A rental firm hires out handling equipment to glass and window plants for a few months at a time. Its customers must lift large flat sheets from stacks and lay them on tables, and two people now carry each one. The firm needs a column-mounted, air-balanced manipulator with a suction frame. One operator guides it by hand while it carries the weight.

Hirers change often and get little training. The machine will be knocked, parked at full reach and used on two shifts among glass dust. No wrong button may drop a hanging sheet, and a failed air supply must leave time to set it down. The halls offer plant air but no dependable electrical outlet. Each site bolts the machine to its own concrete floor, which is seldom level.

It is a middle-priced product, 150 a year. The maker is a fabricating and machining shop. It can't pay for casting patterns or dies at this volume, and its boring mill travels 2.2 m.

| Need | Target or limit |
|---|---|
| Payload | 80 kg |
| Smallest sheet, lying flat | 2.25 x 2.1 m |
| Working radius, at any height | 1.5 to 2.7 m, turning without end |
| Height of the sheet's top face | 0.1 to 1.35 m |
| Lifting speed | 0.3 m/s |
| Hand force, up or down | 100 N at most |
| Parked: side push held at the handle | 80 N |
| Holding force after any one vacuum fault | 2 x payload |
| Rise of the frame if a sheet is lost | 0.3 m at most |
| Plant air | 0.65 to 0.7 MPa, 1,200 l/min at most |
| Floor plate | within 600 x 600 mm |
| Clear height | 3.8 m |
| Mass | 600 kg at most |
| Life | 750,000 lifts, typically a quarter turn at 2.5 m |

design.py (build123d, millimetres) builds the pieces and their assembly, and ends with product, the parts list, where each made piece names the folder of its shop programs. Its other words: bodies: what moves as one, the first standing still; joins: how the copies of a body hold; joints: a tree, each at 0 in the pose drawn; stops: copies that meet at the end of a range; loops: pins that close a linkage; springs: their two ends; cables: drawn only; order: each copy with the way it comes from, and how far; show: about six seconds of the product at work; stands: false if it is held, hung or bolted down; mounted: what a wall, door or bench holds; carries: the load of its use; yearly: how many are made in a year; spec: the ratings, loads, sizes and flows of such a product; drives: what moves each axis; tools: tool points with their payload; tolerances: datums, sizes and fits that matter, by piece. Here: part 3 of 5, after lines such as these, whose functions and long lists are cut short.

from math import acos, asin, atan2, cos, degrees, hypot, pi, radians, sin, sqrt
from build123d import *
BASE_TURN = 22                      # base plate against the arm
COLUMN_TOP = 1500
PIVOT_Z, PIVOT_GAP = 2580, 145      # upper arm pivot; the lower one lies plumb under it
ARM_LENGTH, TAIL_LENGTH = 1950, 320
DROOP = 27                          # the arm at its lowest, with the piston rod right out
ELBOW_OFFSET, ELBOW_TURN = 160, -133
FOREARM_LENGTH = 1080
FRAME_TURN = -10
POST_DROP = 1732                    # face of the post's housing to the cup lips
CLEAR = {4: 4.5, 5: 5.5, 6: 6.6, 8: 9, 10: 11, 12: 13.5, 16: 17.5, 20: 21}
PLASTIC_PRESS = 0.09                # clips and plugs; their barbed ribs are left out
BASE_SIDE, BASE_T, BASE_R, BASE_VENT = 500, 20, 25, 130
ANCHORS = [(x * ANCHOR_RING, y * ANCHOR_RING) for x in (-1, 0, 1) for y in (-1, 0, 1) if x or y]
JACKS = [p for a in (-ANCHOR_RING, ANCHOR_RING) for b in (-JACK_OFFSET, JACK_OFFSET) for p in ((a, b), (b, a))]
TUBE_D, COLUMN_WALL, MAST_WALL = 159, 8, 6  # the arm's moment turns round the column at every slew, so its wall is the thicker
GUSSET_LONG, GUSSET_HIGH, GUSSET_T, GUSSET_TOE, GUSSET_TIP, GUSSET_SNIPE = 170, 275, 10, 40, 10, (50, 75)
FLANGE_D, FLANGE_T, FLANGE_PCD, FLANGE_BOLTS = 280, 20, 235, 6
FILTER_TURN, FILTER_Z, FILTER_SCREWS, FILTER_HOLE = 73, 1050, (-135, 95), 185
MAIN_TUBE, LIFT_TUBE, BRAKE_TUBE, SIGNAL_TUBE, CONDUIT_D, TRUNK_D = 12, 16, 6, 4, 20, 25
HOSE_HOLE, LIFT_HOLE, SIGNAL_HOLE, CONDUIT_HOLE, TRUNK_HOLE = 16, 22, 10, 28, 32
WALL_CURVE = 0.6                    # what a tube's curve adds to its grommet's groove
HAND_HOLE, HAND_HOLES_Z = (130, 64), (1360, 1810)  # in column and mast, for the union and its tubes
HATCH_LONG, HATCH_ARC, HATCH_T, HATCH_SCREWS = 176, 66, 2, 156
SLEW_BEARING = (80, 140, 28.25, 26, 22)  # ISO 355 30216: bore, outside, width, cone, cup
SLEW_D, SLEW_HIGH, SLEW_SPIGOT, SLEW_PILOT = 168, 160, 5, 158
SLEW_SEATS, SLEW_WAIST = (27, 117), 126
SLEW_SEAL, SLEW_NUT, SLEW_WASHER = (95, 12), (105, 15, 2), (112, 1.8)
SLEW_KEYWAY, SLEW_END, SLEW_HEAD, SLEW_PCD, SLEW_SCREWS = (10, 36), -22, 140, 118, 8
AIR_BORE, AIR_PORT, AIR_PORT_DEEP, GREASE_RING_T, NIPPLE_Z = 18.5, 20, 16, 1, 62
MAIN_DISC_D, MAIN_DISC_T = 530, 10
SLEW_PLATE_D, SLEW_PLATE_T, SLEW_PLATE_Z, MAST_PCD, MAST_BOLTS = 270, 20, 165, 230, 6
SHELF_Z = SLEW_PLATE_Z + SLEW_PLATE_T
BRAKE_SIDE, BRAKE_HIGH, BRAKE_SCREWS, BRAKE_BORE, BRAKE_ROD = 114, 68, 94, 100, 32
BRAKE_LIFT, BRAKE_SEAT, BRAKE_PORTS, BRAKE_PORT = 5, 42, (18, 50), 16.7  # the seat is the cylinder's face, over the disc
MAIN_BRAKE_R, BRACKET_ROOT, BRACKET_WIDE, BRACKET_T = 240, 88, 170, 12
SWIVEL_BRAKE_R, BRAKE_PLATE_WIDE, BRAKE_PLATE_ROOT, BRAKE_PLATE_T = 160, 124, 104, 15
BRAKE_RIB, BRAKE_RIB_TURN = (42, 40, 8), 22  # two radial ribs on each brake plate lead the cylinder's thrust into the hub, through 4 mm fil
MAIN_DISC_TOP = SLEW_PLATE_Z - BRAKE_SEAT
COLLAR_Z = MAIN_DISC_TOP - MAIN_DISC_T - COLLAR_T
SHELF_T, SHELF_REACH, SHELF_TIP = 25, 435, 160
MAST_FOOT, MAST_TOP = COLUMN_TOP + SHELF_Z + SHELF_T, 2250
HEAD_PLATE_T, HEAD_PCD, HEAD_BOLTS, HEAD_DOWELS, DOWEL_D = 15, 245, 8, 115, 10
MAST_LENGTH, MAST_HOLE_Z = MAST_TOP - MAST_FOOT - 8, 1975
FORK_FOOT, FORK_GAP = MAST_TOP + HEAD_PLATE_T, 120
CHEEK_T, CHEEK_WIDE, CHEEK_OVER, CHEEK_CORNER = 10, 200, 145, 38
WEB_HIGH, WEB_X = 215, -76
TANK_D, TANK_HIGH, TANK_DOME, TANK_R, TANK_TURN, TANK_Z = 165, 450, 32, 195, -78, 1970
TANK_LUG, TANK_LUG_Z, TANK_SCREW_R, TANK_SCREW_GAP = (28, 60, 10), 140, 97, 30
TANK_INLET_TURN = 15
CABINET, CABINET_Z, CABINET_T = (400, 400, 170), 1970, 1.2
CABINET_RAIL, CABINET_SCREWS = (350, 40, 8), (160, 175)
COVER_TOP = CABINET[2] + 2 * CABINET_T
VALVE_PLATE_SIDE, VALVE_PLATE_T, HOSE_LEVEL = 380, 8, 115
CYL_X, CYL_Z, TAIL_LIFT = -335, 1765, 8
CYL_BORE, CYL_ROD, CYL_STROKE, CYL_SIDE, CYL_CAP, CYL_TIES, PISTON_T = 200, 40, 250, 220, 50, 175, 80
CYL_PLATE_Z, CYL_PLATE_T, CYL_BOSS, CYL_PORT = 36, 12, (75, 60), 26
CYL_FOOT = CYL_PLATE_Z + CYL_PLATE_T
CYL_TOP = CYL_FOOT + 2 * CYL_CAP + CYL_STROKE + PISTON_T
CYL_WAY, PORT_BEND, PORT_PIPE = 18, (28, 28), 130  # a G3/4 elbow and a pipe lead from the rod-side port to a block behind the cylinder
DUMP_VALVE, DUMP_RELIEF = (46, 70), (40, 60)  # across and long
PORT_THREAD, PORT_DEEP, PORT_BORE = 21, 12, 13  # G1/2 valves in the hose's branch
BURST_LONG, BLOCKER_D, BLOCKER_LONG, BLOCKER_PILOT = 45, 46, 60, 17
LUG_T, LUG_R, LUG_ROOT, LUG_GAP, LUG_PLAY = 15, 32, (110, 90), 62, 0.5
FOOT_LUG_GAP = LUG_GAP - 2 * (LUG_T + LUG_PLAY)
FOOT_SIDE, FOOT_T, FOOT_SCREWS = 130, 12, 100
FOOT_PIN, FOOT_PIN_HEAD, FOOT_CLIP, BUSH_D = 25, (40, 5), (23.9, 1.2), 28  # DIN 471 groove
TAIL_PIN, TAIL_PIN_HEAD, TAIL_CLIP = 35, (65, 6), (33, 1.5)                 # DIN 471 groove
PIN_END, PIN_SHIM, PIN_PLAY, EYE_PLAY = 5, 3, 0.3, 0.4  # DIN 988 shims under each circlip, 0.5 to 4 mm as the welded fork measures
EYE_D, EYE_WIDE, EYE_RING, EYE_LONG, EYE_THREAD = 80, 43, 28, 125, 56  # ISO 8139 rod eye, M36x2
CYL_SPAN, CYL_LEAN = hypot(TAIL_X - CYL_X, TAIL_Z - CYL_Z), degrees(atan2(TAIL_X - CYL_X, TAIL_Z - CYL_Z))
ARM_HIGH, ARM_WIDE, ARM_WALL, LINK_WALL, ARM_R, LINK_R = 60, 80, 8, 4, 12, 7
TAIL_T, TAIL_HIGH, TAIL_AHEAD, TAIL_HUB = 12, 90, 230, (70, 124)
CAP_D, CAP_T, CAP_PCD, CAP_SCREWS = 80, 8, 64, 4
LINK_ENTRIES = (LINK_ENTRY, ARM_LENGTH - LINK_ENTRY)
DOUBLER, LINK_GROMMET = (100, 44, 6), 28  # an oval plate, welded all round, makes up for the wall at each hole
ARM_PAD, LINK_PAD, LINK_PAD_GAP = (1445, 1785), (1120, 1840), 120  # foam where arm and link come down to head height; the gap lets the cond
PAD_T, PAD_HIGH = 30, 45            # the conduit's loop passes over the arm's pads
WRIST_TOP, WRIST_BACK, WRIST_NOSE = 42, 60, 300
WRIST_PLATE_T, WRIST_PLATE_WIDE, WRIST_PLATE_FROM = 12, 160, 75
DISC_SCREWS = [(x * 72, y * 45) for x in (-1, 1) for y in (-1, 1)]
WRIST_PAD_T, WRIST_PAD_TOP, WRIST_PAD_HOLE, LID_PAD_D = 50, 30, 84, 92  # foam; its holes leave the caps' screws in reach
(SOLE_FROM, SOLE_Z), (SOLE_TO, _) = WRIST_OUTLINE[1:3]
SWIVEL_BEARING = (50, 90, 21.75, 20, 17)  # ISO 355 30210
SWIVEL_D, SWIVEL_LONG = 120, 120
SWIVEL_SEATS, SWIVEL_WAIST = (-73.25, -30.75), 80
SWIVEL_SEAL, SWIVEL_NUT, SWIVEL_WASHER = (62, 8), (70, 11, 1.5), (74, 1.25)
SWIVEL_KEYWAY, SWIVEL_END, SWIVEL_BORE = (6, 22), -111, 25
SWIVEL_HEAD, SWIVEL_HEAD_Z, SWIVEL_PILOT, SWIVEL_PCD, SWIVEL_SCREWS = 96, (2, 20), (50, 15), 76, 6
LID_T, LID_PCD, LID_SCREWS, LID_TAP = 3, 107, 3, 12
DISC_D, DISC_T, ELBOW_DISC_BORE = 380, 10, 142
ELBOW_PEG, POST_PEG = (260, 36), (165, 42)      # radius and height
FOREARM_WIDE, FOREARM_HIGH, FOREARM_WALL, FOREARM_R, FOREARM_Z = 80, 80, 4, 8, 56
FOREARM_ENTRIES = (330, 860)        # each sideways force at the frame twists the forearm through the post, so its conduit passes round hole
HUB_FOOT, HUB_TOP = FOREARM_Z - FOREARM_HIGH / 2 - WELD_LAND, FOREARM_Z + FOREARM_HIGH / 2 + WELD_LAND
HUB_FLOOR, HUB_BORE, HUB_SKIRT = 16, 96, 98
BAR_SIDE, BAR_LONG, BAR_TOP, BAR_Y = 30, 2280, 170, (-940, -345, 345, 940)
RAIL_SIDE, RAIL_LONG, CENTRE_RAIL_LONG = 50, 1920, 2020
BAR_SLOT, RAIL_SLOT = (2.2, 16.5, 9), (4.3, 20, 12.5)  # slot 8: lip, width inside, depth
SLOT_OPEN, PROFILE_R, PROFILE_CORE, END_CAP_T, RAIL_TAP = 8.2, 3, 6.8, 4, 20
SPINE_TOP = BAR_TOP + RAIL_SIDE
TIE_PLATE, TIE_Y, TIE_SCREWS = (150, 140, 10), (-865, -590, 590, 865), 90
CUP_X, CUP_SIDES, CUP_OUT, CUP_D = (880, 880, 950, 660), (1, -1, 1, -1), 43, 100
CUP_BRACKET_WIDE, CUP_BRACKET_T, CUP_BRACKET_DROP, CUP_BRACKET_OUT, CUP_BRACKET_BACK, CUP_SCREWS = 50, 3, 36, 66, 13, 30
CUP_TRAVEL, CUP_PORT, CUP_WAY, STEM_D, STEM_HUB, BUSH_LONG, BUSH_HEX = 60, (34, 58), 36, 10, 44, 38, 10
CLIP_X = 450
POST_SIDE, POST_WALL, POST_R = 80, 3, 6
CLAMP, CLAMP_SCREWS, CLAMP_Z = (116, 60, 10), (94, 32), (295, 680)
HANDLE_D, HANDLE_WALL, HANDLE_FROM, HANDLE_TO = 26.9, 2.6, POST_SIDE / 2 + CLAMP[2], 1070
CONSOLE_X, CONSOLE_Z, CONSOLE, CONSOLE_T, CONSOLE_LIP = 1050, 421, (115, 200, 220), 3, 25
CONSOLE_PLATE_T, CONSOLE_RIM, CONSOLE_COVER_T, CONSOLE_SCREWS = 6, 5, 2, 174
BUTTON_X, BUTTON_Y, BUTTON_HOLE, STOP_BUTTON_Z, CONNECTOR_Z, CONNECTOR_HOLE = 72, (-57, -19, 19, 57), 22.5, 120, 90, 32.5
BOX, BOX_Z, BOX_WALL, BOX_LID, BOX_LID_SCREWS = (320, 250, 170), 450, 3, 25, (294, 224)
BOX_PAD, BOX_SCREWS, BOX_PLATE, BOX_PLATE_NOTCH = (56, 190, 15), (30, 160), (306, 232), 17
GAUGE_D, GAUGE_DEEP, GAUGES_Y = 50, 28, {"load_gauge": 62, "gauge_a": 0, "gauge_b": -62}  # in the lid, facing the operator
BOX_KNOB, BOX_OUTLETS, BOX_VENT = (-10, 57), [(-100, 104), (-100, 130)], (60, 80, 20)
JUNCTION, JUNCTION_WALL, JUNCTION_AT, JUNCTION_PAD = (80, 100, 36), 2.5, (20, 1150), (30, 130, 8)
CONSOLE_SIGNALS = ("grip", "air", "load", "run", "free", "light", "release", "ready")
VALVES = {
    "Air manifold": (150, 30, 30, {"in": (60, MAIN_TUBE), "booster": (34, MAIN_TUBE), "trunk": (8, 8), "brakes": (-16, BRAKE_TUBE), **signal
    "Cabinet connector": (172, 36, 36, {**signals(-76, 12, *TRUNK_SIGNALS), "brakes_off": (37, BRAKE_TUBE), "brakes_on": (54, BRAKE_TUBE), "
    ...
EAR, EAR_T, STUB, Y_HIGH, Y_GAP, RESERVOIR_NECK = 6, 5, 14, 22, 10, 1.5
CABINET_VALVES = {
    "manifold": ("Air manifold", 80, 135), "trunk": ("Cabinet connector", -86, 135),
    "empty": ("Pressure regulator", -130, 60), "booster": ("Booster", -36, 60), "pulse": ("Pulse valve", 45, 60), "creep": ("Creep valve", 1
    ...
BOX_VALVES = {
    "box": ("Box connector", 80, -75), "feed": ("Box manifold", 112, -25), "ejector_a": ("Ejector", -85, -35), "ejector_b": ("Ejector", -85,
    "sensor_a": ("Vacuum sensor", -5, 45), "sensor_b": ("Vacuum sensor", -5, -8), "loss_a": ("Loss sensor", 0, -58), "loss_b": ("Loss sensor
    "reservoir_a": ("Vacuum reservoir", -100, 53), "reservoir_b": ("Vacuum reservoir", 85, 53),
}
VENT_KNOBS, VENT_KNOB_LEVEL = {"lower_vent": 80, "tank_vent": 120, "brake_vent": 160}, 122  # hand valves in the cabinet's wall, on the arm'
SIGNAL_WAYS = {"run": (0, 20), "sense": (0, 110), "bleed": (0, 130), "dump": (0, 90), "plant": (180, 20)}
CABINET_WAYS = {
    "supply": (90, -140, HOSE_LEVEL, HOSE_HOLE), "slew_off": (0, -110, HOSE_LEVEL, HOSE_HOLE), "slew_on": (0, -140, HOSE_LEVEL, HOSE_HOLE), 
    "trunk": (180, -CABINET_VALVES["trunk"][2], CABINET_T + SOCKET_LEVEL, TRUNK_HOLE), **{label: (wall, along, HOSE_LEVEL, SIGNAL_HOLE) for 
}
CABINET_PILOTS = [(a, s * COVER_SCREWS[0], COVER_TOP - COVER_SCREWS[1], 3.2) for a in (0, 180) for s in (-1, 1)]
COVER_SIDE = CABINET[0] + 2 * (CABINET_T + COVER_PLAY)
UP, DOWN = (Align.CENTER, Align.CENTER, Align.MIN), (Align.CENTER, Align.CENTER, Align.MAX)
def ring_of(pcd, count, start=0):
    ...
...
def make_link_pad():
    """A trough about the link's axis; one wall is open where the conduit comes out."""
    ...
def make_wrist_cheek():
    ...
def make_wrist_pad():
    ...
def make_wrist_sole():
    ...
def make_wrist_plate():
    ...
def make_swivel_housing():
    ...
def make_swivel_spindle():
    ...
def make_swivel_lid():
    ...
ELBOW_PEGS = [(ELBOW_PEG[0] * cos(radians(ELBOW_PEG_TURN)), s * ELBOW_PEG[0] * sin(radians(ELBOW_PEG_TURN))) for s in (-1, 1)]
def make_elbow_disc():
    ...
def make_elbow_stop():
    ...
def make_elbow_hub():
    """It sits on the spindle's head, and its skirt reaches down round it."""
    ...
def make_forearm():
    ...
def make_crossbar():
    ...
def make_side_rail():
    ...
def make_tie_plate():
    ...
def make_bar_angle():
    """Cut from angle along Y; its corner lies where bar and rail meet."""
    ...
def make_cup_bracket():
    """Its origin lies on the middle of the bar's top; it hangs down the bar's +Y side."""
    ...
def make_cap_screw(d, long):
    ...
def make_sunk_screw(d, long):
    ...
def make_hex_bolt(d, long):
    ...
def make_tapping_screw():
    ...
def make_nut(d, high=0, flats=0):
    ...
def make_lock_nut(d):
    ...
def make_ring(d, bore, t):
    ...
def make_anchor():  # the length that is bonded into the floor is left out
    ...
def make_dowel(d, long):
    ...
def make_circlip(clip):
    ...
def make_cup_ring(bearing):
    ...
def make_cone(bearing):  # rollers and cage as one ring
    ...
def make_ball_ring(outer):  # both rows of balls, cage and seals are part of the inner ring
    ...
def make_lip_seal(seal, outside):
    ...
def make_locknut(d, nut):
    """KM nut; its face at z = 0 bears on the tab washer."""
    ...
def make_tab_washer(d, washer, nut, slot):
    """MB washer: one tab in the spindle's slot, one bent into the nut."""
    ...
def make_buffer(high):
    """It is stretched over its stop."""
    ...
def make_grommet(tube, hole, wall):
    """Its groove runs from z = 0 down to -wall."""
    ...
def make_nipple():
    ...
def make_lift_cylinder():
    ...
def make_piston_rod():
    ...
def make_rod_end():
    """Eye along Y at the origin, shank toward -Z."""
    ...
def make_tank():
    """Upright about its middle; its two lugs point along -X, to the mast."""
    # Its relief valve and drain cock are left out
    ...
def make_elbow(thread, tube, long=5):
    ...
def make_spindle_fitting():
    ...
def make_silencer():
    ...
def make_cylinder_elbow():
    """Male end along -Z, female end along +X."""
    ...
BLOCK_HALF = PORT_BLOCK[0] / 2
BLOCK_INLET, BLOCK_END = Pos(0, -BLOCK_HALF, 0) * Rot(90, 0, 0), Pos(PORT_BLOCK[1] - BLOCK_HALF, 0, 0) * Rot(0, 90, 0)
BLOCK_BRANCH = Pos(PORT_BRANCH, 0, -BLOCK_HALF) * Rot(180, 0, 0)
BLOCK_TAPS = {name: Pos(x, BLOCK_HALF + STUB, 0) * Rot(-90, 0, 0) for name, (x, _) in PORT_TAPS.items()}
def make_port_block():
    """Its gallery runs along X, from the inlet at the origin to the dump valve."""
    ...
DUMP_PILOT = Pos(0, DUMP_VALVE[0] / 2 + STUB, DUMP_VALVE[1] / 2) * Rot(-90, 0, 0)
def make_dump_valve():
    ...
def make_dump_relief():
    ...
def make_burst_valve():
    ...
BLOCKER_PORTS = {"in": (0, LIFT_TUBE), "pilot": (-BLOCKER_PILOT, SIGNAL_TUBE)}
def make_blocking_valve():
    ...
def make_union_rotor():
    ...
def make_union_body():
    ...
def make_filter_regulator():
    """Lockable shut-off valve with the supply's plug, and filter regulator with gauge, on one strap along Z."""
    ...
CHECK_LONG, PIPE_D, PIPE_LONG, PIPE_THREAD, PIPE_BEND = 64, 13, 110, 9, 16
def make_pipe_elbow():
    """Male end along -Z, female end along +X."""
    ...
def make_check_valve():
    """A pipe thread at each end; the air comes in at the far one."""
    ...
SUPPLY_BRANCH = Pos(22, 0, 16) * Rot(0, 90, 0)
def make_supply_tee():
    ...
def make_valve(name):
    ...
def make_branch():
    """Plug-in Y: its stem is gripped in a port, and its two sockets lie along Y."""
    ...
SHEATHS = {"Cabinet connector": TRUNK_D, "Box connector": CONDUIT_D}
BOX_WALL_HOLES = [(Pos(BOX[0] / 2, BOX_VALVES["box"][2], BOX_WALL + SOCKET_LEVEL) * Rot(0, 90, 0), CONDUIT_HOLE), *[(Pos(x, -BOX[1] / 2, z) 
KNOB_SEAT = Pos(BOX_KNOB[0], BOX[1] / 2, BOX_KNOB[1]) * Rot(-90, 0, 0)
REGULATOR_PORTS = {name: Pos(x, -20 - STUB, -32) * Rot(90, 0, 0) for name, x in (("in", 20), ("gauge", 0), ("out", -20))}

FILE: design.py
def make_load_regulator():
    """Hangs under the box's top wall, whose outside is z = 0; its ports point along -Y."""
    with BuildPart() as regulator:
        with Locations((0, 0, -BOX_WALL)):
            Box(60, 40, 48, align=DOWN)
            Cylinder(15, BOX_WALL + 10, align=UP)
        with Locations(*REGULATOR_PORTS.values()):
            Cylinder(SIGNAL_TUBE / 2 + 3, STUB, align=DOWN)
            Hole(SIGNAL_TUBE / 2 + 0.1, 10)
    return regulator.part


def make_regulator_knob():
    with BuildPart() as knob:
        revolve(half_section((30, 0), (42, 0), (42, 14), (64, 20), (64, 66, 8), (0, 66), (0, 12), (30, 12)), Axis.Z)
        with Locations((0, 0, 20)):
            with PolarLocations(34, 10):
                Cylinder(4.5, 50, align=UP, mode=Mode.SUBTRACT)
    return knob.part


def make_button(wall, stop=False):
    """Head of a 22 mm button; the panel's face is z = 0."""
    with BuildPart() as button:
        crown = [(29, 10), (20, 10), (20, 16), (40, 16), (40, 26, 4), (0, 26)] if stop else [(29, 7, 1.5), (22, 7), (22, 9, 0.8), (0, 9)]
        revolve(half_section((0, -wall - 10), (22, -wall - 10), (22, 0), (29, 0), *crown), Axis.Z)
    return button.part


def make_selector(wall, padlock=False):
    with BuildPart() as selector:
        add(make_button(wall))
        Box(20, 6, 20, align=UP)
        if padlock:
            with Locations(Pos(0, 0, 14) * Rot(90, 0, 0)):
                Hole(6 / 2)
    return selector.part


BUTTON_VALVE_LONG = 40
BUTTON_PORTS = {name: Pos(0, y, -BUTTON_VALVE_LONG) * Rot(180, 0, 0) for name, y in (("in", -8), ("out", 8))}


def make_button_valve(tube=SIGNAL_TUBE, ports=BUTTON_PORTS):
    with BuildPart() as valve:
        Box(30, 34, BUTTON_VALVE_LONG - 8, align=DOWN)
        Hole(22 / 2, 12)
        with Locations(*[BUTTON_PORTS[name] for name in ports]):
            Cylinder(tube / 2 + 3, 8, align=DOWN)
            Hole(tube / 2 + 0.1, 7)
    return valve.part


CONNECTOR_PORTS = {name: Pos(x, y, -16) * Rot(180, 0, 0) for name, (x, y) in zip(CONSOLE_SIGNALS, ring_of(22, len(CONSOLE_SIGNALS), 247.5))}


def make_console_connector():
    with BuildPart() as connector:
        extrude(hexagon(36), 6)
        revolve(half_section((0, -16), (32, -16), (32, 0), (28, 0), (28, 20, 1), (0, 20)), Axis.Z)
        with Locations((0, 0, 20)):
            Hole(10.1, 10)
        with Locations(*CONNECTOR_PORTS.values()):
            Hole(2.1, 8)
    return connector.part


# ==== Bought: cups and what carries their tubes

BUSH_FOOT = BAR_TOP - CUP_BRACKET_DROP - BUSH_HEX


def make_plunger_guide():
    with BuildPart() as guide:
        extrude(hexagon(27), BUSH_HEX)
        Cylinder(20 / 2, BUSH_LONG, align=UP)
        Hole((STEM_D + 0.1) / 2)
    return guide.part


def make_plunger():
    """Stem with its stop collar, swivel head, cup plate and the vacuum port; z = 0 is the cup's lip."""
    top = BUSH_FOOT + BUSH_LONG
    with BuildPart() as stem:
        revolve(half_section((0, 10), (78, 10), (78, 17), (50, 26), (26, 28), (26, STEM_HUB, 1), (STEM_D, STEM_HUB), (STEM_D, top), (16, top), (16, top + 8), (STEM_D, top + 8), (STEM_D, top + 36, 1), (0, top + 36)), Axis.Z)
        with Locations(Pos(0, 0, CUP_WAY) * Rot(0, 90, 0)):
            Cylinder(6, CUP_PORT[0], align=UP)
        with Locations((CUP_PORT[0], 0, CUP_PORT[1])):
            Cylinder(7, 30, align=DOWN)
            CounterBoreHole(2.5, 4.1, 9, 24)
        with Locations(Pos(0, 0, CUP_WAY) * Rot(0, 90, 0)):
            Cylinder(2.2, CUP_PORT[0], align=UP, mode=Mode.SUBTRACT)
        with Locations((0, 0, CUP_WAY + 3)):
            Cylinder(3, CUP_WAY, align=DOWN, mode=Mode.SUBTRACT)
    return stem.part


def make_cup():
    with BuildPart() as cup:
        revolve(half_section((CUP_D - 4, 0), (CUP_D, 0), (CUP_D, 2), (86, 11), (84, 16), (76, 16), (76, 10), (10, 10), (10, 6), (72, 6)), Axis.Z)  # its rim is stretched over the plate
    return cup.part


def make_end_cap(side, stud):
    with BuildPart() as cap:
        with BuildSketch():
            RectangleRounded(side, side, PROFILE_R)
        extrude(amount=END_CAP_T)
        if stud:
            Cylinder((PROFILE_CORE + PLASTIC_PRESS) / 2, stud, align=DOWN)
        else:
            Hole(CLEAR[8] / 2)
    return cap.part


TEE_ARM = 22


def make_tee(branch=8):
    """Run along X, branch along Y."""
    with BuildPart() as tee:
        arms = [Rot(0, 0, a) * Pos(TEE_ARM, 0) * Rot(0, 90, 0) for a in (0, 90, 180)]
        Box(15, 15, 15)
        with Locations(*arms):
            Cylinder(7, TEE_ARM - 5, align=DOWN)
        for arm, tube in zip(arms, (8, branch, 8)):
            with Locations(arm):
                Hole(tube / 2 + 0.1, 10)
        with Locations(arms[0]):
            Hole(2.5, 2 * TEE_ARM)
        with Locations(arms[1]):
            Hole(2.2, TEE_ARM)
    return tee.part


CLIP_Z = 9


def make_tube_clip():
    """Pushed into a slot 8; the tube lies along X."""
    with BuildPart() as clip:
        Box(22, 16, 2 * CLIP_Z - 2, align=UP)
        Box(16, SLOT_OPEN + PLASTIC_PRESS, BAR_SLOT[0] + 2, align=DOWN)
        with Locations(Pos(0, 0, CLIP_Z) * Rot(0, 90, 0)):
            Hole(4.6)
    return clip.part


TIE_RISE = (HANDLE_D + CONDUIT_D) / 2 + 0.5


def make_cable_tie():
    """Round the upper rail, whose axis is Z, and the conduit over it."""
    with BuildPart() as tie:
        with BuildSketch():
            with Locations((0, TIE_RISE / 2 - 1.5)):
                SlotCenterToCenter(TIE_RISE - 3, HANDLE_D + 2.4, rotation=90)
                SlotCenterToCenter(TIE_RISE - 3, HANDLE_D, rotation=90, mode=Mode.SUBTRACT)
        extrude(amount=5)
    return tie.part


def make_post_tie(conduits):
    """Round the post and the conduits that run down it."""
    with BuildSketch() as held:
        RectangleRounded(POST_SIDE, POST_SIDE, POST_R)
        with Locations(*conduits):
            Circle(CONDUIT_D / 2 + 1.5)
        make_hull()
    with BuildPart() as tie:
        with BuildSketch():
            offset(held.sketch, 1.2)
            add(held.sketch, mode=Mode.SUBTRACT)
        extrude(amount=2.5, both=True)
    return tie.part


# ==== Where each link stands

FLIP, SIDEWAYS, OUTWARD = Rot(180, 0, 0), Rot(90, 0, 0), Rot(0, 90, 0)  # Z becomes -Z, -Y and +X
FACING = Plane.YZ.location                                              # X, Y, Z become Y, Z, X
WORLD = Pos(0, 0, 0)
BASE = Rot(0, 0, BASE_TURN)
FILTER = Rot(0, 0, FILTER_TURN) * Pos(TUBE_D / 2, 0, FILTER_Z)
SLEW = Pos(0, 0, COLUMN_TOP)
FIXED_SLEW = BASE * SLEW
HEAD = Pos(0, 0, PIVOT_Z)
ARM = HEAD * Rot(0, DROOP, 0)
LINK = Pos(0, 0, -PIVOT_GAP) * ARM
WRIST = ARM * Pos(ARM_LENGTH, 0, 0) * Rot(0, -DROOP, 0)
CYLINDER = Pos(CYL_X, 0, CYL_Z) * Rot(0, CYL_LEAN, 0)
TAIL = ARM * Pos(-TAIL_LENGTH, 0, TAIL_LIFT)
ELBOW = WRIST * Pos(ELBOW_OFFSET, 0, WRIST_TOP + WRIST_PLATE_T)
FOREARM = ELBOW * Rot(0, 0, ELBOW_TURN)
POST_FACE = HUB_TOP - SWIVEL_LONG
POST_HOUSING = FOREARM * Pos(FOREARM_LENGTH, 0, POST_FACE) * FLIP
POST = FOREARM * Pos(FOREARM_LENGTH, 0, POST_FACE - POST_DROP) * Rot(0, 0, FRAME_TURN - ELBOW_TURN)
HOUSINGS, SPINDLES = [ELBOW, POST_HOUSING], [FOREARM, POST * Pos(0, 0, POST_DROP) * FLIP]
TANK = Rot(0, 0, TANK_TURN) * Pos(TANK_R, 0, TANK_Z)
CUPBOARD = Plane((0, TUBE_D / 2 + CABINET_RAIL[2], CABINET_Z), (-1, 0, 0), (0, 1, 0)).location
VALVE_BOX = POST * Pos(POST_SIDE / 2 + BOX_PAD[2], 0, BOX_Z) * FACING
DESK = POST * Pos(CONSOLE_X, 0, CONSOLE_Z)
SPLITTER = POST * Plane((JUNCTION_AT[0], POST_SIDE / 2 + JUNCTION_PAD[2], JUNCTION_AT[1]), (-1, 0, 0), (0, 1, 0)).location

PIVOTS = [frame * Pos(0, 0, z) for frame in (HEAD, WRIST) for z in PIVOTS_Y]  # head upper, head lower, wrist upper, wrist lower
PIVOT_SIDES = [pivot * Rot(turn, 0, 0) for pivot in PIVOTS for turn in (90, -90)]
BRAKE_GAP = BRAKE_SEAT - BRAKE_PLATE_T
BRAKE_PLATES = [FOREARM * Rot(0, 0, 180) * Pos(0, 0, DISC_T + BRAKE_GAP), FOREARM * Pos(FOREARM_LENGTH, 0, POST_FACE - SWIVEL_HEAD_Z[1] + BRAKE_GAP)]
BRAKE_RIBS = [plate * Rot(0, 0, s * BRAKE_RIB_TURN) * Pos(SWIVEL_D / 2, BRAKE_RIB[2] / 2, BRAKE_PLATE_T) * SIDEWAYS for plate in BRAKE_PLATES for s in (-1, 1)]
BRAKES = [SLEW * Pos(MAIN_BRAKE_R, 0, SLEW_PLATE_Z), BRAKE_PLATES[0] * Pos(SWIVEL_BRAKE_R, 0, BRAKE_PLATE_T) * Rot(0, 0, 180), BRAKE_PLATES[1] * Pos(SWIVEL_BRAKE_R, 0, BRAKE_PLATE_T)]
BRAKE_ELBOWS = [brake * Pos(x, -BRAKE_SIDE / 2, z) * SIDEWAYS * Rot(0, 0, turn) for brake, turn in zip(BRAKES, (90, 0, 180)) for x, z in zip((-12, 12), BRAKE_PORTS)]
TANK_INLET = TANK * Rot(0, 0, TANK_INLET_TURN) * Pos(TANK_D / 2 + 6, 0, 0) * OUTWARD * Rot(0, 0, 90)
TANK_OUTLET = TANK * Pos(0, 0, TANK_HIGH / 2 + 5) * Rot(0, 0, 170 - TANK_TURN)
CYL_PORTS = [CYLINDER * Pos(-CYL_SIDE / 2, 0, z) * Rot(0, -90, 0) * Rot(0, 0, 90) for z in (CYL_FOOT + CYL_CAP / 2, CYL_TOP - CYL_CAP / 2)]
PIPE = TANK_INLET * Pos(PIPE_BEND + 5 - PIPE_THREAD, 0, PIPE_BEND) * OUTWARD
CHECK = PIPE * Pos(0, 0, PIPE_LONG - PIPE_THREAD)
SUPPLY_TEE = CHECK * Pos(0, 0, CHECK_LONG)
ELBOW_MOUTH = Pos(PORT_BEND[0], 0, PORT_BEND[1]) * OUTWARD
CYL_PIPE = CYL_PORTS[1] * ELBOW_MOUTH * Pos(0, 0, -PORT_DEEP)
BLOCK = CYLINDER * Pos(-CYL_SIDE / 2 - PORT_BEND[1], PORT_BEND[0] + PORT_PIPE - 2 * PORT_DEEP + BLOCK_HALF, CYL_TOP - CYL_CAP / 2)
DUMP = BLOCK * BLOCK_END
RELIEF_VALVE = DUMP * Pos(0, 0, DUMP_VALVE[1])
BURST_VALVE = BLOCK * BLOCK_BRANCH
BLOCKER = BURST_VALVE * Pos(0, 0, BURST_LONG)
VALVE_PLACES = {**{label: (name, CUPBOARD * Pos(x, y, CABINET_T + VALVE_PLATE_T)) for label, (name, x, y) in CABINET_VALVES.items()},
                **{label: (name, VALVE_BOX * Pos(x, y, BOX_WALL + VALVE_PLATE_T) * Rot(0, 0, 180 * (name in SHEATHS))) for label, (name, x, y) in BOX_VALVES.items()}}
GAUGES = {label: VALVE_BOX * Pos(0, y, BOX[2]) for label, y in GAUGES_Y.items()}
CABINET_GROMMETS = {label: CUPBOARD * Rot(0, 0, turn) * Pos(CABINET[0] / 2, along, z) * OUTWARD for label, (turn, along, z, _) in CABINET_WAYS.items()}
VENT_SEATS = {label: CUPBOARD * Rot(0, 0, 180) * Pos(CABINET[0] / 2, along, VENT_KNOB_LEVEL) * OUTWARD for label, along in VENT_KNOBS.items()}
VENTS = {label: seat * Pos(0, 0, -CABINET_T) for label, seat in VENT_SEATS.items()}
BOX_GROMMETS = [VALVE_BOX * place for place, _ in BOX_WALL_HOLES]
TUBE_GROMMETS = [FILTER * Pos(0, 0, FILTER_HOLE) * OUTWARD, Pos(TUBE_D / 2, 0, MAST_HOLE_Z) * OUTWARD]
HATCHES = [Rot(0, 0, turn) * Pos(0, 0, z) for turn, z in zip((FILTER_TURN, 0), HAND_HOLES_Z)]
DOUBLERS = [LINK * Pos(x, -ARM_WIDE / 2, 0) * SIDEWAYS for x in LINK_ENTRIES]
SLOT_GROMMETS = [FOREARM * Pos(x, -FOREARM_WIDE / 2, FOREARM_Z) * SIDEWAYS for x in FOREARM_ENTRIES]
BUTTONS = [DESK * Pos(BUTTON_X, y, CONSOLE[2] + CONSOLE_PLATE_T) for y in BUTTON_Y]
STOP_BUTTON = DESK * Pos(CONSOLE[0], 0, STOP_BUTTON_Z) * OUTWARD
BUTTON_VALVES = [*[b * Pos(0, 0, -CONSOLE_PLATE_T) for b in BUTTONS], STOP_BUTTON * Pos(0, 0, -CONSOLE_T)]
CONNECTOR = DESK * Pos(-CONSOLE_COVER_T, 0, CONNECTOR_Z) * Rot(0, -90, 0)
LIDS = [*[h * Pos(0, 0, -SWIVEL_LONG) * FLIP for h in HOUSINGS], FOREARM * Pos(0, 0, HUB_TOP)]

BARS = [POST * Pos(0, y, BAR_TOP) for y in BAR_Y]
ANGLES = [bar * Rot(0, 0, turn) * Pos(1.5 * RAIL_SIDE, 0, 0) for bar in BARS for turn in (180, 0)]
CUP_BRACKETS = [bar * Pos(s * x, 0, 0) * Rot(0, 0, 90 - 90 * side) for bar, x, side in zip(BARS, CUP_X, CUP_SIDES) for s in (-1, 1)]

CUP_FACES = [face for b in CUP_BRACKETS for face in (b, b * Pos(0, BAR_SIDE / 2, -BAR_SIDE / 2) * Rot(-90, 0, 0))]
CUPS = [POST * Pos(s * x, y + side * CUP_OUT, 0) * Rot(0, 0, 90 + 90 * s) for y, x, side in zip(BAR_Y, CUP_X, CUP_SIDES) for s in (-1, 1)]
CLIPS = [bar * Pos(s * CLIP_X, 0, 0) for bar in BARS for s in (-1, 1)]
TEE_Z = SPINE_TOP + TIE_PLATE[2] + 8
BAR_TEES = [POST * Pos(0, y, TEE_Z) * Rot(0, 0, 180 * (y > 0)) for y in (-880, -260, 330, 960)]
FEED_TEES = [POST * Pos(POST_SIDE / 2 + BOX_PAD[2] + z, x, TEE_Z + 10) * FACING for x, z in BOX_OUTLETS]
BRAKE_TEES = [FOREARM * Pos(x, -75, z) * Rot(0, 0, 180) for x, z in ((FOREARM_LENGTH - 10, 39), (FOREARM_LENGTH - 30, 67))]
TIES = [POST * Pos(x, 0, CLAMP_Z[1]) * FACING * Rot(0, 0, turn) for x, turn in ((200, 0), (440, 0), (720, 35), (835, 70))]


# ==== The air circuit
# There is no electric supply. One air rail: plant air, 0.65 to 0.7 MPa; 900 l/min while a full load rises at rated speed, 100 l/min more while the ejectors run.
# It passes the shut-off valve and filter regulator, the rotary union, the supply tee, the check valve and the tank, and ends at the manifold.
#
# ready     The monitor gives it while the tank is above 0.55 MPa, which is more than any balance needs.
# run       is "ready" through the stop valve, which alone on the console is open at rest. It holds open the blocking valve; without it the cylinder is shut in, whatever booster and hose do.
# free      is "run" through the brake selector. Without it the brake valve sets all three brakes, and their own check valve keeps that air in them.
# load      comes from the balance selector; vacuum_a and vacuum_b from the two circuits' sensors, beyond -60 kPa. These and the ejectors live on the tank.
# loaded    needs "load" and both circuits to come, but the latch keeps it while either holds. It gives the booster the knob's "setting" (0.50 MPa for 80 kg) in place of "empty" (0.34).
#           "load" without both circuits blows the whistle. Each circuit has its gauge, and its reservoir behind the ejector's check valve.
# light     needs "run", the selector off "load", and the cylinder within 0.005 MPa (25 N at the cups) of the "empty" regulator's own outlet, above or below: a reading of zero gives none.
#           The reading is taken in the port block, on the cylinder's side of every valve. A hanging sheet keeps up the pressure that its weight asks,
#           so "light" comes only once it is set down. Nothing else feeds the release button.
# taken     is given while the cylinder is within 0.02 MPa of the chosen pressure; with the selector on "load" it needs "loaded" too. It opens the creep valve wide,
#           which otherwise leaves a 2.5 mm way: after a wrong turn of the selector or too high a setting, the arm moves at 0.15 m/s at most.
# bare      comes when both circuits are under -8 kPa, too little to hold a full load. Its pulse opens the dump valve for 0.3 s, and the relief behind that lets the cylinder's own air
#           down to just over "empty", past burst, blocking and creep valve. When 80 kg falls off, the arm gains up to 0.6 m/s in the 0.11 s that the pulse takes,
#           and comes to rest within 0.25 m. After a proper release the cylinder is under the relief's setting, and nothing blows off.
# The burst valve shuts if the hose fails, and the throttle in the lower port damps a fly-up.
#
# The supply sensor reads the plant's side of the check valve. Under 0.58 MPa it blows the whistle, and the operator has some 45 s to set the sheet down before "ready" drops.
# No regulator bleeds, so the rest of the tank is left to the ejectors and their whistle.
# Three lockable hand valves on the cabinet need no air to work. The first lets the cylinder down at 0.04 m/s, the second empties the tank, and the third frees the brakes.
# For lock-out the plant air is shut off, and all three are locked open.
#
# Each line below is one signal, piped from port to port; a port that passes it on carries a plug-in Y
CABINET_LINES = [
    "manifold.monitor monitor.sense", "manifold.empty empty.in monitor.in tank_vent.in", "monitor.out trunk.ready", "idle.a trunk.run plant.in float.off blocker.pilot", "manifold.trunk trunk.supply",
    "manifold.brakes check.in", "check.out brake_vent.in", "brake_vent.out brakes.in", "trunk.free brakes.pilot", "brakes.off trunk.brakes_off", "brakes.on trunk.brakes_on",
    "empty.out balance.off light.reference", "trunk.setting balance.on", "balance.out booster.pilot taken.reference", "manifold.booster booster.in", "booster.out creep.in", "creep.out blocker.in",
    "trunk.vacuum_a either.a both.a", "trunk.vacuum_b either.b both.b", "both.out latch.off warning.b", "either.out latch.on", "latch.out loaded.a", "trunk.load loaded.b idle.b warning.a float.pilot",
    "loaded.out float.on latch.pilot balance.pilot", "plant.sense tee.branch", "plant.out alarm.a", "warning.out alarm.b", "alarm.out whistle.in",
    "taken.sense light.sense block.sense", "idle.out light.in", "light.out trunk.light", "float.out taken.in", "taken.out creep.pilot",
    "trunk.bare pulse.in", "pulse.out dump.pilot", "lower_vent.in block.bleed",
]
BOX_LINES = [
    "box.supply feed.in", "feed.a ejector_a.in", "feed.b ejector_b.in", "feed.air loss_a.in sensor_b.in sensor_a.in box.air", "feed.setting knob.in", "knob.out box.setting", "knob.gauge load_gauge.in",
    "box.grip ejector_a.grip ejector_b.grip", "box.release ejector_a.release ejector_b.release", "loss_a.out loss_b.in", "loss_b.out box.bare",
    *[line for k in "ab" for line in (f"ejector_{k}.reservoir reservoir_{k}.in", f"ejector_{k}.gauge loss_{k}.sense sensor_{k}.sense gauge_{k}.in", f"sensor_{k}.out box.vacuum_{k}")],
]
CONSOLE_LINES = [
    "console.air grip_button.in balance_selector.in", "grip_button.out console.grip", "balance_selector.out console.load", "console.light release_button.in", "release_button.out console.release",
    "console.ready stop_button.in", "stop_button.out brake_selector.in console.run", "brake_selector.out console.free",
]
# Ports of one name on trunk, box and console are the ends of one uncut tube, which changes its sheath in the junction:
# trunk to box: supply (8 mm), setting, vacuum_a, vacuum_b, bare; trunk to console: ready, run, free, light, load; box to console: air, grip, release.
# The trunk's two 6 mm brake tubes leave the junction for the tees on the forearm

CONTROLS = dict(zip(("grip_button", "balance_selector", "brake_selector", "release_button", "stop_button"), BUTTON_VALVES))
PORTS = {  # body, place and tube
    **{f"{label}.{name}": ("head" if label in CABINET_VALVES else "post", place * Pos(x, 0, VALVES[kind][2] + STUB), tube)
       for label, (kind, place) in VALVE_PLACES.items() for name, (x, tube) in VALVES[kind][3].items()},
    **{f"blocker.{name}": ("barrel", BLOCKER * Pos(0, y, BLOCKER_LONG + STUB), tube) for name, (y, tube) in BLOCKER_PORTS.items()},
    **{f"block.{name}": ("barrel", BLOCK * place, SIGNAL_TUBE) for name, place in BLOCK_TAPS.items()},
    "dump.pilot": ("barrel", DUMP * DUMP_PILOT, SIGNAL_TUBE),
    "tee.branch": ("head", SUPPLY_TEE * SUPPLY_BRANCH, SIGNAL_TUBE),
    **{f"{label}.in": ("head", VENTS[label] * BUTTON_PORTS["in"], SIGNAL_TUBE) for label in ("lower_vent", "tank_vent")},
    **{f"brake_vent.{name}": ("head", VENTS["brake_vent"] * place, BRAKE_TUBE) for name, place in BUTTON_PORTS.items()},
    **{f"knob.{name}": ("post", VALVE_BOX * KNOB_SEAT * place, SIGNAL_TUBE) for name, place in REGULATOR_PORTS.items()},
    **{f"{label}.in": ("post", place * Pos(0, 0, -GAUGE_DEEP - STUB) * FLIP, SIGNAL_TUBE) for label, place in GAUGES.items()},
    **{f"console.{name}": ("post", CONNECTOR * place, SIGNAL_TUBE) for name, place in CONNECTOR_PORTS.items()},
    **{f"{label}.{name}": ("post", valve * place, SIGNAL_TUBE) for label, valve in CONTROLS.items() for name, place in BUTTON_PORTS.items()},
}
LINES = [*CABINET_LINES, *BOX_LINES, *CONSOLE_LINES]


def branched(lines):
    return [name for line in lines for name in line.split()[1:-1]]


def valves(name):
    return [place for kind, place in VALVE_PLACES.values() if kind == name]


def each(frame, places, z=0, turn=WORLD):
    return [frame * Pos(x, y, z) * turn for x, y in places]


def pair(frame, gap, t):
    """Two upright plates, `gap` apart about the frame's XZ plane: the near one, then the far one."""
    return [frame * Pos(0, y, 0) * SIDEWAYS for y in (-gap / 2, gap / 2 + t)]


if __name__ == "__main__":
    gusset, head_cheek, wrist_cheek, tail_plate = make_gusset(), make_head_cheek(), make_wrist_cheek(), make_tail_plate()
    boss, pin, cap, inner_sleeve = make_pivot_boss(), make_pivot_pin(), make_pivot_cap(), make_bearing_sleeve()
    crossbar, side_rail, tie_plate, angle, cup_bracket = make_crossbar(), make_side_rail(), make_tie_plate(), make_bar_angle(), make_cup_bracket()
    along_y, along_x = Pos(0, 0, BAR_TOP + RAIL_SIDE / 2) * SIDEWAYS, Pos(0, 0, -BAR_SIDE / 2) * OUTWARD
    slew_cups = [Pos(0, 0, SLEW_SEATS[1]), Pos(0, 0, SLEW_SEATS[0]) * FLIP]
    swivel_cups = [Pos(0, 0, SWIVEL_SEATS[1]), Pos(0, 0, SWIVEL_SEATS[0]) * FLIP]
    slew_nut_z = SLEW_CONES[0] - GREASE_RING_T

    def placed(shape, places):
        return [place * shape for place in places]

    assembly = Compound(children=[
        BASE * make_base_plate(),  # Base plate-1
        Rot(0, 0, FILTER_TURN) * Pos(0, 0, BASE_T) * make_column(),  # Column-1
        *placed(gusset, [BASE * Rot(0, 0, a) * Pos(TUBE_D / 2, GUSSET_T / 2, BASE_T) * SIDEWAYS for a in (45, 135, 225, 315)]),  # Gusset
        FIXED_SLEW * Pos(0, 0, -FLANGE_T) * make_column_flange(),  # Column flange-1
        *placed(make_cap_screw(20, 40), each(BASE, JACKS, 40)),  # Jack screw
        *placed(make_anchor(), each(BASE, ANCHORS, 50)),  # Anchor
        *placed(make_ring(30, 17, 3), each(BASE, ANCHORS, BASE_T)),  # Anchor washer
        *placed(make_nut(16), each(BASE, ANCHORS, BASE_T + 3)),  # Anchor nut
        FILTER * make_filter_regulator(),  # Filter regulator-1
        *placed(make_cap_screw(6, 12), [FILTER * Pos(4, 0, z) * OUTWARD for z in FILTER_SCREWS]),  # Filter screw
        TUBE_GROMMETS[0] * make_grommet(MAIN_TUBE, HOSE_HOLE, COLUMN_WALL + WALL_CURVE),  # Column grommet-1
        TUBE_GROMMETS[1] * make_grommet(MAIN_TUBE, HOSE_HOLE, MAST_WALL + WALL_CURVE),  # Tube grommet-1
        *placed(make_hatch(), HATCHES),  # Hatch
        *placed(make_cap_screw(6, 8), [h * Pos(TUBE_D / 2 + HATCH_T, 0, z) * OUTWARD for h in HATCHES for z in HATCH_HOLES]),  # Hatch screw

        Rot(0, 0, FILTER_TURN) * SLEW * make_slew_housing(),  # Slew housing-1
        FIXED_SLEW * make_housing_flange(),  # Housing flange-1
        FIXED_SLEW * Pos(0, 0, COLLAR_Z) * make_disc_collar(),  # Disc collar-1
        FIXED_SLEW * Pos(0, 0, MAIN_DISC_TOP - MAIN_DISC_T) * make_main_disc(),  # Main disc-1
        *placed(make_sunk_screw(8, 20), each(FIXED_SLEW, COLLAR_HOLES, MAIN_DISC_TOP)),  # Main disc screw
        *placed(make_hex_bolt(16, 65), each(FIXED_SLEW, FLANGE_HOLES, FLANGE_T)),  # Column bolt
        *placed(make_lock_nut(16), each(FIXED_SLEW, FLANGE_HOLES, -FLANGE_T, FLIP)),  # Column nut
        Rot(0, 0, FILTER_TURN) * SLEW * Pos(SLEW_D / 2, 0, NIPPLE_Z) * OUTWARD * make_nipple(),  # Grease nipple-1
        *placed(make_cup_ring(SLEW_BEARING), [SLEW * p for p in slew_cups]),  # Slew bearing cup
        *placed(make_cone(SLEW_BEARING), [SLEW * p for p in slew_cups]),  # Slew bearing cone
        SLEW * Pos(0, 0, SLEW_HIGH) * make_lip_seal(SLEW_SEAL, SLEW_BEARING[1]),  # Slew seal-1
        SLEW * make_slew_spindle(),  # Slew spindle-1
        SLEW * Pos(0, 0, SLEW_PLATE_Z) * make_slew_plate(),  # Slew plate-1
        *placed(make_cap_screw(12, 40), each(SLEW, SLEW_HOLES, SHELF_Z + SHELF_T)),  # Slew screw
        SLEW * Pos(0, 0, slew_nut_z) * make_ring(SLEW_BEARING[1] - 1, SLEW_BEARING[0] + 0.2, GREASE_RING_T),  # Grease ring-1
        SLEW * Pos(0, 0, slew_nut_z) * make_tab_washer(SLEW_BEARING[0], SLEW_WASHER, SLEW_NUT, SLEW_KEYWAY),  # Slew tab washer-1
        SLEW * Pos(0, 0, slew_nut_z - SLEW_WASHER[1]) * make_locknut(SLEW_BEARING[0], SLEW_NUT),  # Slew locknut-1
        SLEW * Pos(0, 0, SLEW_END) * make_union_rotor(),  # Union rotor-1
        SLEW * Pos(0, 0, SLEW_END) * make_union_body(),  # Union body-1
        SLEW * Pos(0, 0, SHELF_Z + SHELF_T) * make_spindle_fitting(),  # Spindle fitting-1

        SLEW * Pos(0, 0, SHELF_Z) * make_shelf(),  # Shelf-1
        Pos(0, 0, MAST_FOOT) * make_mast(),  # Mast-1
        Pos(0, 0, MAST_TOP - HEAD_PLATE_T) * make_mast_flange(),  # Mast flange-1
        *placed(make_cabinet_rail(), each(CUPBOARD, [(0, s * CABINET_SCREWS[1]) for s in (-1, 1)], -CABINET_RAIL[2])),  # Cabinet rail
        *placed(make_tank_lug(), [TANK * Pos(TUBE_D / 2 + TANK_LUG[0] / 2 - TANK_R, TANK_LUG[2] / 2, s * TANK_LUG_Z) * SIDEWAYS for s in (-1, 1)]),  # Tank lug
        SLEW * Pos(0, 0, SLEW_PLATE_Z - BRACKET_T) * make_brake_bracket(),  # Brake bracket-1
        *placed(make_hex_bolt(16, 70), each(WORLD, MAST_HOLES[1:-1], MAST_FOOT)),  # Mast bolt
        *placed(make_hex_bolt(16, 80), each(WORLD, BRACKET_HOLES, MAST_FOOT)),  # Bracket bolt
        *placed(make_lock_nut(16), each(SLEW, MAST_HOLES[1:-1], SLEW_PLATE_Z, FLIP) + each(SLEW, BRACKET_HOLES, SLEW_PLATE_Z - BRACKET_T, FLIP)),  # Mast nut
        Pos(0, 0, MAST_TOP) * make_head_plate(),  # Head plate-1
        *placed(head_cheek, pair(HEAD, FORK_GAP, CHEEK_T)),  # Head cheek
        Pos(WEB_X - CHEEK_T, 0, FORK_FOOT + WEB_HIGH / 2) * FACING * make_head_web(),  # Head web-1
        *placed(make_dowel(DOWEL_D, 2 * HEAD_PLATE_T), each(WORLD, DOWEL_HOLES, MAST_TOP - HEAD_PLATE_T)),  # Head dowel
        *placed(make_hex_bolt(12, 50), each(WORLD, HEAD_HOLES, FORK_FOOT)),  # Head bolt
        *placed(make_lock_nut(12), each(WORLD, HEAD_HOLES, MAST_TOP - HEAD_PLATE_T, FLIP)),  # Head nut

        TANK * make_tank(),  # Air tank-1
        *placed(make_cap_screw(8, 16), [TANK * Pos(TANK_SCREW_R - TANK_R, TANK_LUG[2] / 2 + 6, s * TANK_LUG_Z + y) * Rot(-90, 0, 0) for s in (-1, 1) for _, y in TANK_LUG_HOLES]),  # Tank screw
        TANK_OUTLET * make_elbow(PIPE_D, MAIN_TUBE, PIPE_THREAD),  # Tank elbow-1
        TANK_INLET * make_pipe_elbow(),  # Pipe elbow-1
        PIPE * make_ring(PIPE_D, 8, PIPE_LONG),  # Pipe nipple-1
        CHECK * make_check_valve(),  # Check valve-1
        SUPPLY_TEE * make_supply_tee(),  # Supply tee-1
        CUPBOARD * make_cabinet(),  # Cabinet-1
        CUPBOARD * Pos(0, 0, CABINET_T) * make_valve_plate(),  # Valve plate-1
        *placed(make_cap_screw(8, 20), each(CUPBOARD, CABINET_FIXINGS, -CABINET_RAIL[2], FLIP)),  # Cabinet screw
        CUPBOARD * Pos(0, 0, COVER_TOP) * FLIP * make_cabinet_cover(),  # Cabinet cover-1
        *placed(make_tapping_screw(), [CUPBOARD * Rot(0, 0, turn) * Pos(COVER_SIDE / 2, along, z) * OUTWARD for turn, along, z, _ in CABINET_PILOTS]),  # Cover screw
        CABINET_GROMMETS["supply"] * make_grommet(MAIN_TUBE, HOSE_HOLE, CABINET_T),  # Cabinet grommet-1
        *placed(make_grommet(8, HOSE_HOLE, CABINET_T), [CABINET_GROMMETS[label] for label in ("slew_off", "slew_on")]),  # Brake grommet
        CABINET_GROMMETS["lift"] * make_grommet(LIFT_TUBE, LIFT_HOLE, CABINET_T),  # Lift grommet-1
        *placed(make_grommet(SIGNAL_TUBE, SIGNAL_HOLE, CABINET_T), [CABINET_GROMMETS[label] for label in SIGNAL_WAYS]),  # Signal grommet
        CABINET_GROMMETS["trunk"] * make_grommet(TRUNK_D, TRUNK_HOLE, CABINET_T),  # Cabinet conduit grommet-1
        *placed(make_selector(CABINET_T, True), VENT_SEATS.values()),  # Vent knob
        *placed(make_button_valve(SIGNAL_TUBE, ["in"]), [VENTS["lower_vent"], VENTS["tank_vent"]]),  # Vent valve
        VENTS["brake_vent"] * make_button_valve(BRAKE_TUBE),  # Brake vent valve-1
        *placed(make_valve("Air manifold"), valves("Air manifold")),  # Air manifold
        *placed(make_valve("Pressure regulator"), valves("Pressure regulator")),  # Pressure regulator
        *placed(make_valve("Selector valve"), valves("Selector valve")),  # Selector valve
        *placed(make_valve("Booster"), valves("Booster")),  # Booster
        *placed(make_valve("Creep valve"), valves("Creep valve")),  # Creep valve
        *placed(make_valve("Differential valve"), valves("Differential valve")),  # Differential valve
        *placed(make_valve("AND element"), valves("AND element")),  # AND element
        *placed(make_valve("OR element"), valves("OR element")),  # OR element
        *placed(make_valve("NOT element"), valves("NOT element")),  # NOT element
        *placed(make_valve("Whistle"), valves("Whistle")),  # Whistle
        *placed(make_valve("Brake check valve"), valves("Brake check valve")),  # Brake check valve
        *placed(make_valve("Brake valve"), valves("Brake valve")),  # Brake valve
        *placed(make_valve("Sensing valve"), valves("Sensing valve")),  # Sensing valve
        *placed(make_valve("Supply sensor"), valves("Supply sensor")),  # Supply sensor
        *placed(make_valve("Vacuum sensor"), valves("Vacuum sensor")),  # Vacuum sensor
        *placed(make_valve("Loss sensor"), valves("Loss sensor")),  # Loss sensor
        *placed(make_valve("Pulse valve"), valves("Pulse valve")),  # Pulse valve
        *placed(make_valve("Cabinet connector"), valves("Cabinet connector")),  # Cabinet connector
        *placed(make_valve("Box connector"), valves("Box connector")),  # Box connector
        *placed(make_valve("Box manifold"), valves("Box manifold")),  # Box manifold
        *placed(make_valve("Ejector"), valves("Ejector")),  # Ejector
        *placed(make_valve("Vacuum reservoir"), valves("Vacuum reservoir")),  # Vacuum reservoir
        *placed(make_cap_screw(5, 12), [p for name, place in VALVE_PLACES.values() for p in each(place, ears([(name, 0, 0)]), EAR_T)]),  # Valve screw
        *placed(make_branch(), [PORTS[name][1] for name in branched(LINES)]),  # Plug-in Y

        Pos(CYL_X, 0, MAST_FOOT) * make_clevis_foot(),  # Clevis foot-1
        *placed(make_foot_lug(), pair(Pos(CYL_X, 0, CYL_Z), FOOT_LUG_GAP, LUG_T)),  # Foot lug
        *placed(make_ring(BUSH_D, FOOT_PIN, LUG_T), pair(Pos(CYL_X, 0, CYL_Z), FOOT_LUG_GAP, LUG_T)),  # Foot bush
        *placed(make_cap_screw(12, 30), each(Pos(CYL_X, 0, 0), FOOT_HOLES, MAST_FOOT + FOOT_T)),  # Clevis screw
        CYLINDER * Pos(0, 0, CYL_PLATE_Z) * make_cylinder_plate(),  # Cylinder plate-1
        *placed(make_cylinder_lug(), pair(CYLINDER * Rot(0, 180, 0), LUG_GAP, LUG_T)),  # Cylinder lug
        CYLINDER * make_lift_cylinder(),  # Lift cylinder-1
        CYLINDER * make_piston_rod(),  # Piston rod-1
        *placed(make_cap_screw(16, 35), each(CYLINDER, CYL_HOLES, CYL_PLATE_Z, FLIP)),  # Cylinder screw
        CYL_PORTS[0] * make_silencer(),  # Silencer-1
        CYL_PORTS[1] * make_cylinder_elbow(),  # Cylinder elbow-1
        CYL_PIPE * make_ring(CYL_PORT, CYL_WAY + 2, PORT_PIPE),  # Port pipe-1
        BLOCK * make_port_block(),  # Port block-1
        DUMP * make_dump_valve(),  # Dump valve-1
        RELIEF_VALVE * make_dump_relief(),  # Dump relief-1
        BURST_VALVE * make_burst_valve(),  # Burst valve-1
        BLOCKER * make_blocking_valve(),  # Blocking valve-1
        CYLINDER * Pos(0, 0, CYL_SPAN - EYE_LONG - 18) * make_nut(36, 18),  # Rod nut-1
        CYLINDER * Pos(0, 0, CYL_SPAN) * make_rod_end(),  # Rod end-1
        CYLINDER * Pos(0, -FOOT_FORK / 2, 0) * Rot(-90, 0, 0) * make_foot_pin(),  # Foot pin-1
        CYLINDER * Pos(0, FOOT_FORK / 2, 0) * Rot(-90, 0, 0) * make_ring(FOOT_PIN + 10, FOOT_PIN + 0.1, PIN_SHIM),  # Foot shim-1
        CYLINDER * Pos(0, FOOT_GRIP - FOOT_FORK / 2, 0) * Rot(-90, 0, 0) * make_circlip(FOOT_CLIP),  # Foot circlip-1
        TAIL * Pos(0, -TAIL_FORK / 2, 0) * Rot(-90, 0, 0) * make_tail_pin(),  # Tail pin-1
        TAIL * Pos(0, TAIL_FORK / 2, 0) * Rot(-90, 0, 0) * make_ring(TAIL_PIN + 10, TAIL_PIN + 0.1, PIN_SHIM),  # Tail shim-1
        TAIL * Pos(0, TAIL_GRIP - TAIL_FORK / 2, 0) * Rot(-90, 0, 0) * make_circlip(TAIL_CLIP),  # Tail circlip-1
        *placed(make_eye_spacer(), pair(TAIL, ARM_WIDE - 2 * SPACER_LONG, SPACER_LONG)),  # Eye spacer

        ARM * SIDEWAYS * make_upper_arm(),  # Upper arm-1
        LINK * SIDEWAYS * make_lower_link(),  # Lower link-1
        *placed(make_link_doubler(), DOUBLERS),  # Link doubler
        *placed(make_grommet(LINK_GROMMET, TRUNK_HOLE, LINK_WALL + DOUBLER[2]), [d * Pos(0, 0, DOUBLER[2]) for d in DOUBLERS]),  # Link grommet
        *placed(tail_plate, pair(ARM, ARM_WIDE, TAIL_T)),  # Tail plate
        *placed(boss, [pivot * SIDEWAYS for pivot in PIVOTS]),  # Pivot boss
        *placed(make_ball_ring(True), [side * Pos(0, 0, BOSS_SHOULDER) for side in PIVOT_SIDES]),  # Pivot bearing outer
        *placed(make_ball_ring(False), [side * Pos(0, 0, BOSS_SHOULDER) for side in PIVOT_SIDES]),  # Pivot bearing inner
        *placed(inner_sleeve, [pivot * SIDEWAYS * Pos(0, 0, -BOSS_SHOULDER) for pivot in PIVOTS]),  # Bearing sleeve
        *placed(pin, [pivot * SIDEWAYS for pivot in PIVOTS]),  # Pivot pin
        *placed(make_cap_shim(), [side * Pos(0, 0, FORK_OUT) for side in PIVOT_SIDES]),  # Cap shim
        *placed(cap, [side * Pos(0, 0, CAP_SEAT) for side in PIVOT_SIDES]),  # Pivot cap
        *placed(make_cap_screw(8, 20), [p for side in PIVOT_SIDES for p in each(side, CAP_HOLES, CAP_SEAT + CAP_T)]),  # Cap screw

        *placed(wrist_cheek, pair(WRIST, FORK_GAP, CHEEK_T)),  # Wrist cheek
        ELBOW * Pos(0, 0, -WRIST_PLATE_T) * make_wrist_plate(),  # Wrist plate-1
        ELBOW * make_elbow_disc(),  # Elbow disc-1
        *placed(make_sunk_screw(10, 20), each(ELBOW, DISC_SCREWS, DISC_T)),  # Elbow disc screw
        *placed(make_elbow_stop(), each(ELBOW, ELBOW_PEGS, DISC_T)),  # Elbow stop
        *placed(make_buffer(ELBOW_PEG[1]), each(ELBOW, ELBOW_PEGS, DISC_T)),  # Elbow buffer
        *placed(make_wrist_pad(), pair(WRIST, 2 * FORK_OUT, WRIST_PAD_T)),  # Wrist pad
        WRIST * Pos((SOLE_FROM + SOLE_TO) / 2, 0, SOLE_Z) * FLIP * make_wrist_sole(),  # Wrist sole-1
        LIDS[0] * Pos(0, 0, LID_T) * make_ring(LID_PAD_D, 0, WRIST_PAD_T),  # Lid pad-1
        *placed(make_arm_pad(), pair(ARM * Pos(sum(ARM_PAD) / 2, 0, (PAD_HIGH - ARM_HIGH) / 2), ARM_WIDE, PAD_T)),  # Arm pad
        LINK * Pos(sum(LINK_PAD) / 2, 0, 0) * make_link_pad(),  # Link pad-1

        *placed(make_swivel_housing(), HOUSINGS),  # Swivel housing
        *placed(make_swivel_spindle(), SPINDLES),  # Swivel spindle
        *placed(make_cup_ring(SWIVEL_BEARING), [h * p for h in HOUSINGS for p in swivel_cups]),  # Swivel bearing cup
        *placed(make_cone(SWIVEL_BEARING), [h * p for h in HOUSINGS for p in swivel_cups]),  # Swivel bearing cone
        *placed(make_lip_seal(SWIVEL_SEAL, SWIVEL_BEARING[1]), HOUSINGS),  # Swivel seal
        *placed(make_tab_washer(SWIVEL_BEARING[0], SWIVEL_WASHER, SWIVEL_NUT, SWIVEL_KEYWAY), [s * Pos(0, 0, SWIVEL_CONES[0]) for s in SPINDLES]),  # Swivel tab washer
        *placed(make_locknut(SWIVEL_BEARING[0], SWIVEL_NUT), [s * Pos(0, 0, SWIVEL_CONES[0] - SWIVEL_WASHER[1]) for s in SPINDLES]),  # Swivel locknut
        *placed(make_swivel_lid(), LIDS),  # Swivel lid
        *placed(make_cap_screw(5, 12), [p for lid in LIDS for p in each(lid, LID_HOLES, LID_T)]),  # Lid screw
        FOREARM * make_elbow_hub(),  # Elbow hub-1
        *placed(make_cap_screw(10, 30), each(FOREARM, SWIVEL_HOLES, SWIVEL_HEAD_Z[1] + HUB_FLOOR)),  # Hub screw
        FOREARM * Pos(0, 0, FOREARM_Z) * make_forearm(),  # Forearm-1
        *placed(make_grommet(LINK_GROMMET, TRUNK_HOLE, FOREARM_WALL), SLOT_GROMMETS),  # Slot grommet
        *placed(make_brake_plate(), BRAKE_PLATES),  # Brake plate
        *placed(make_brake_rib(), BRAKE_RIBS),  # Brake rib
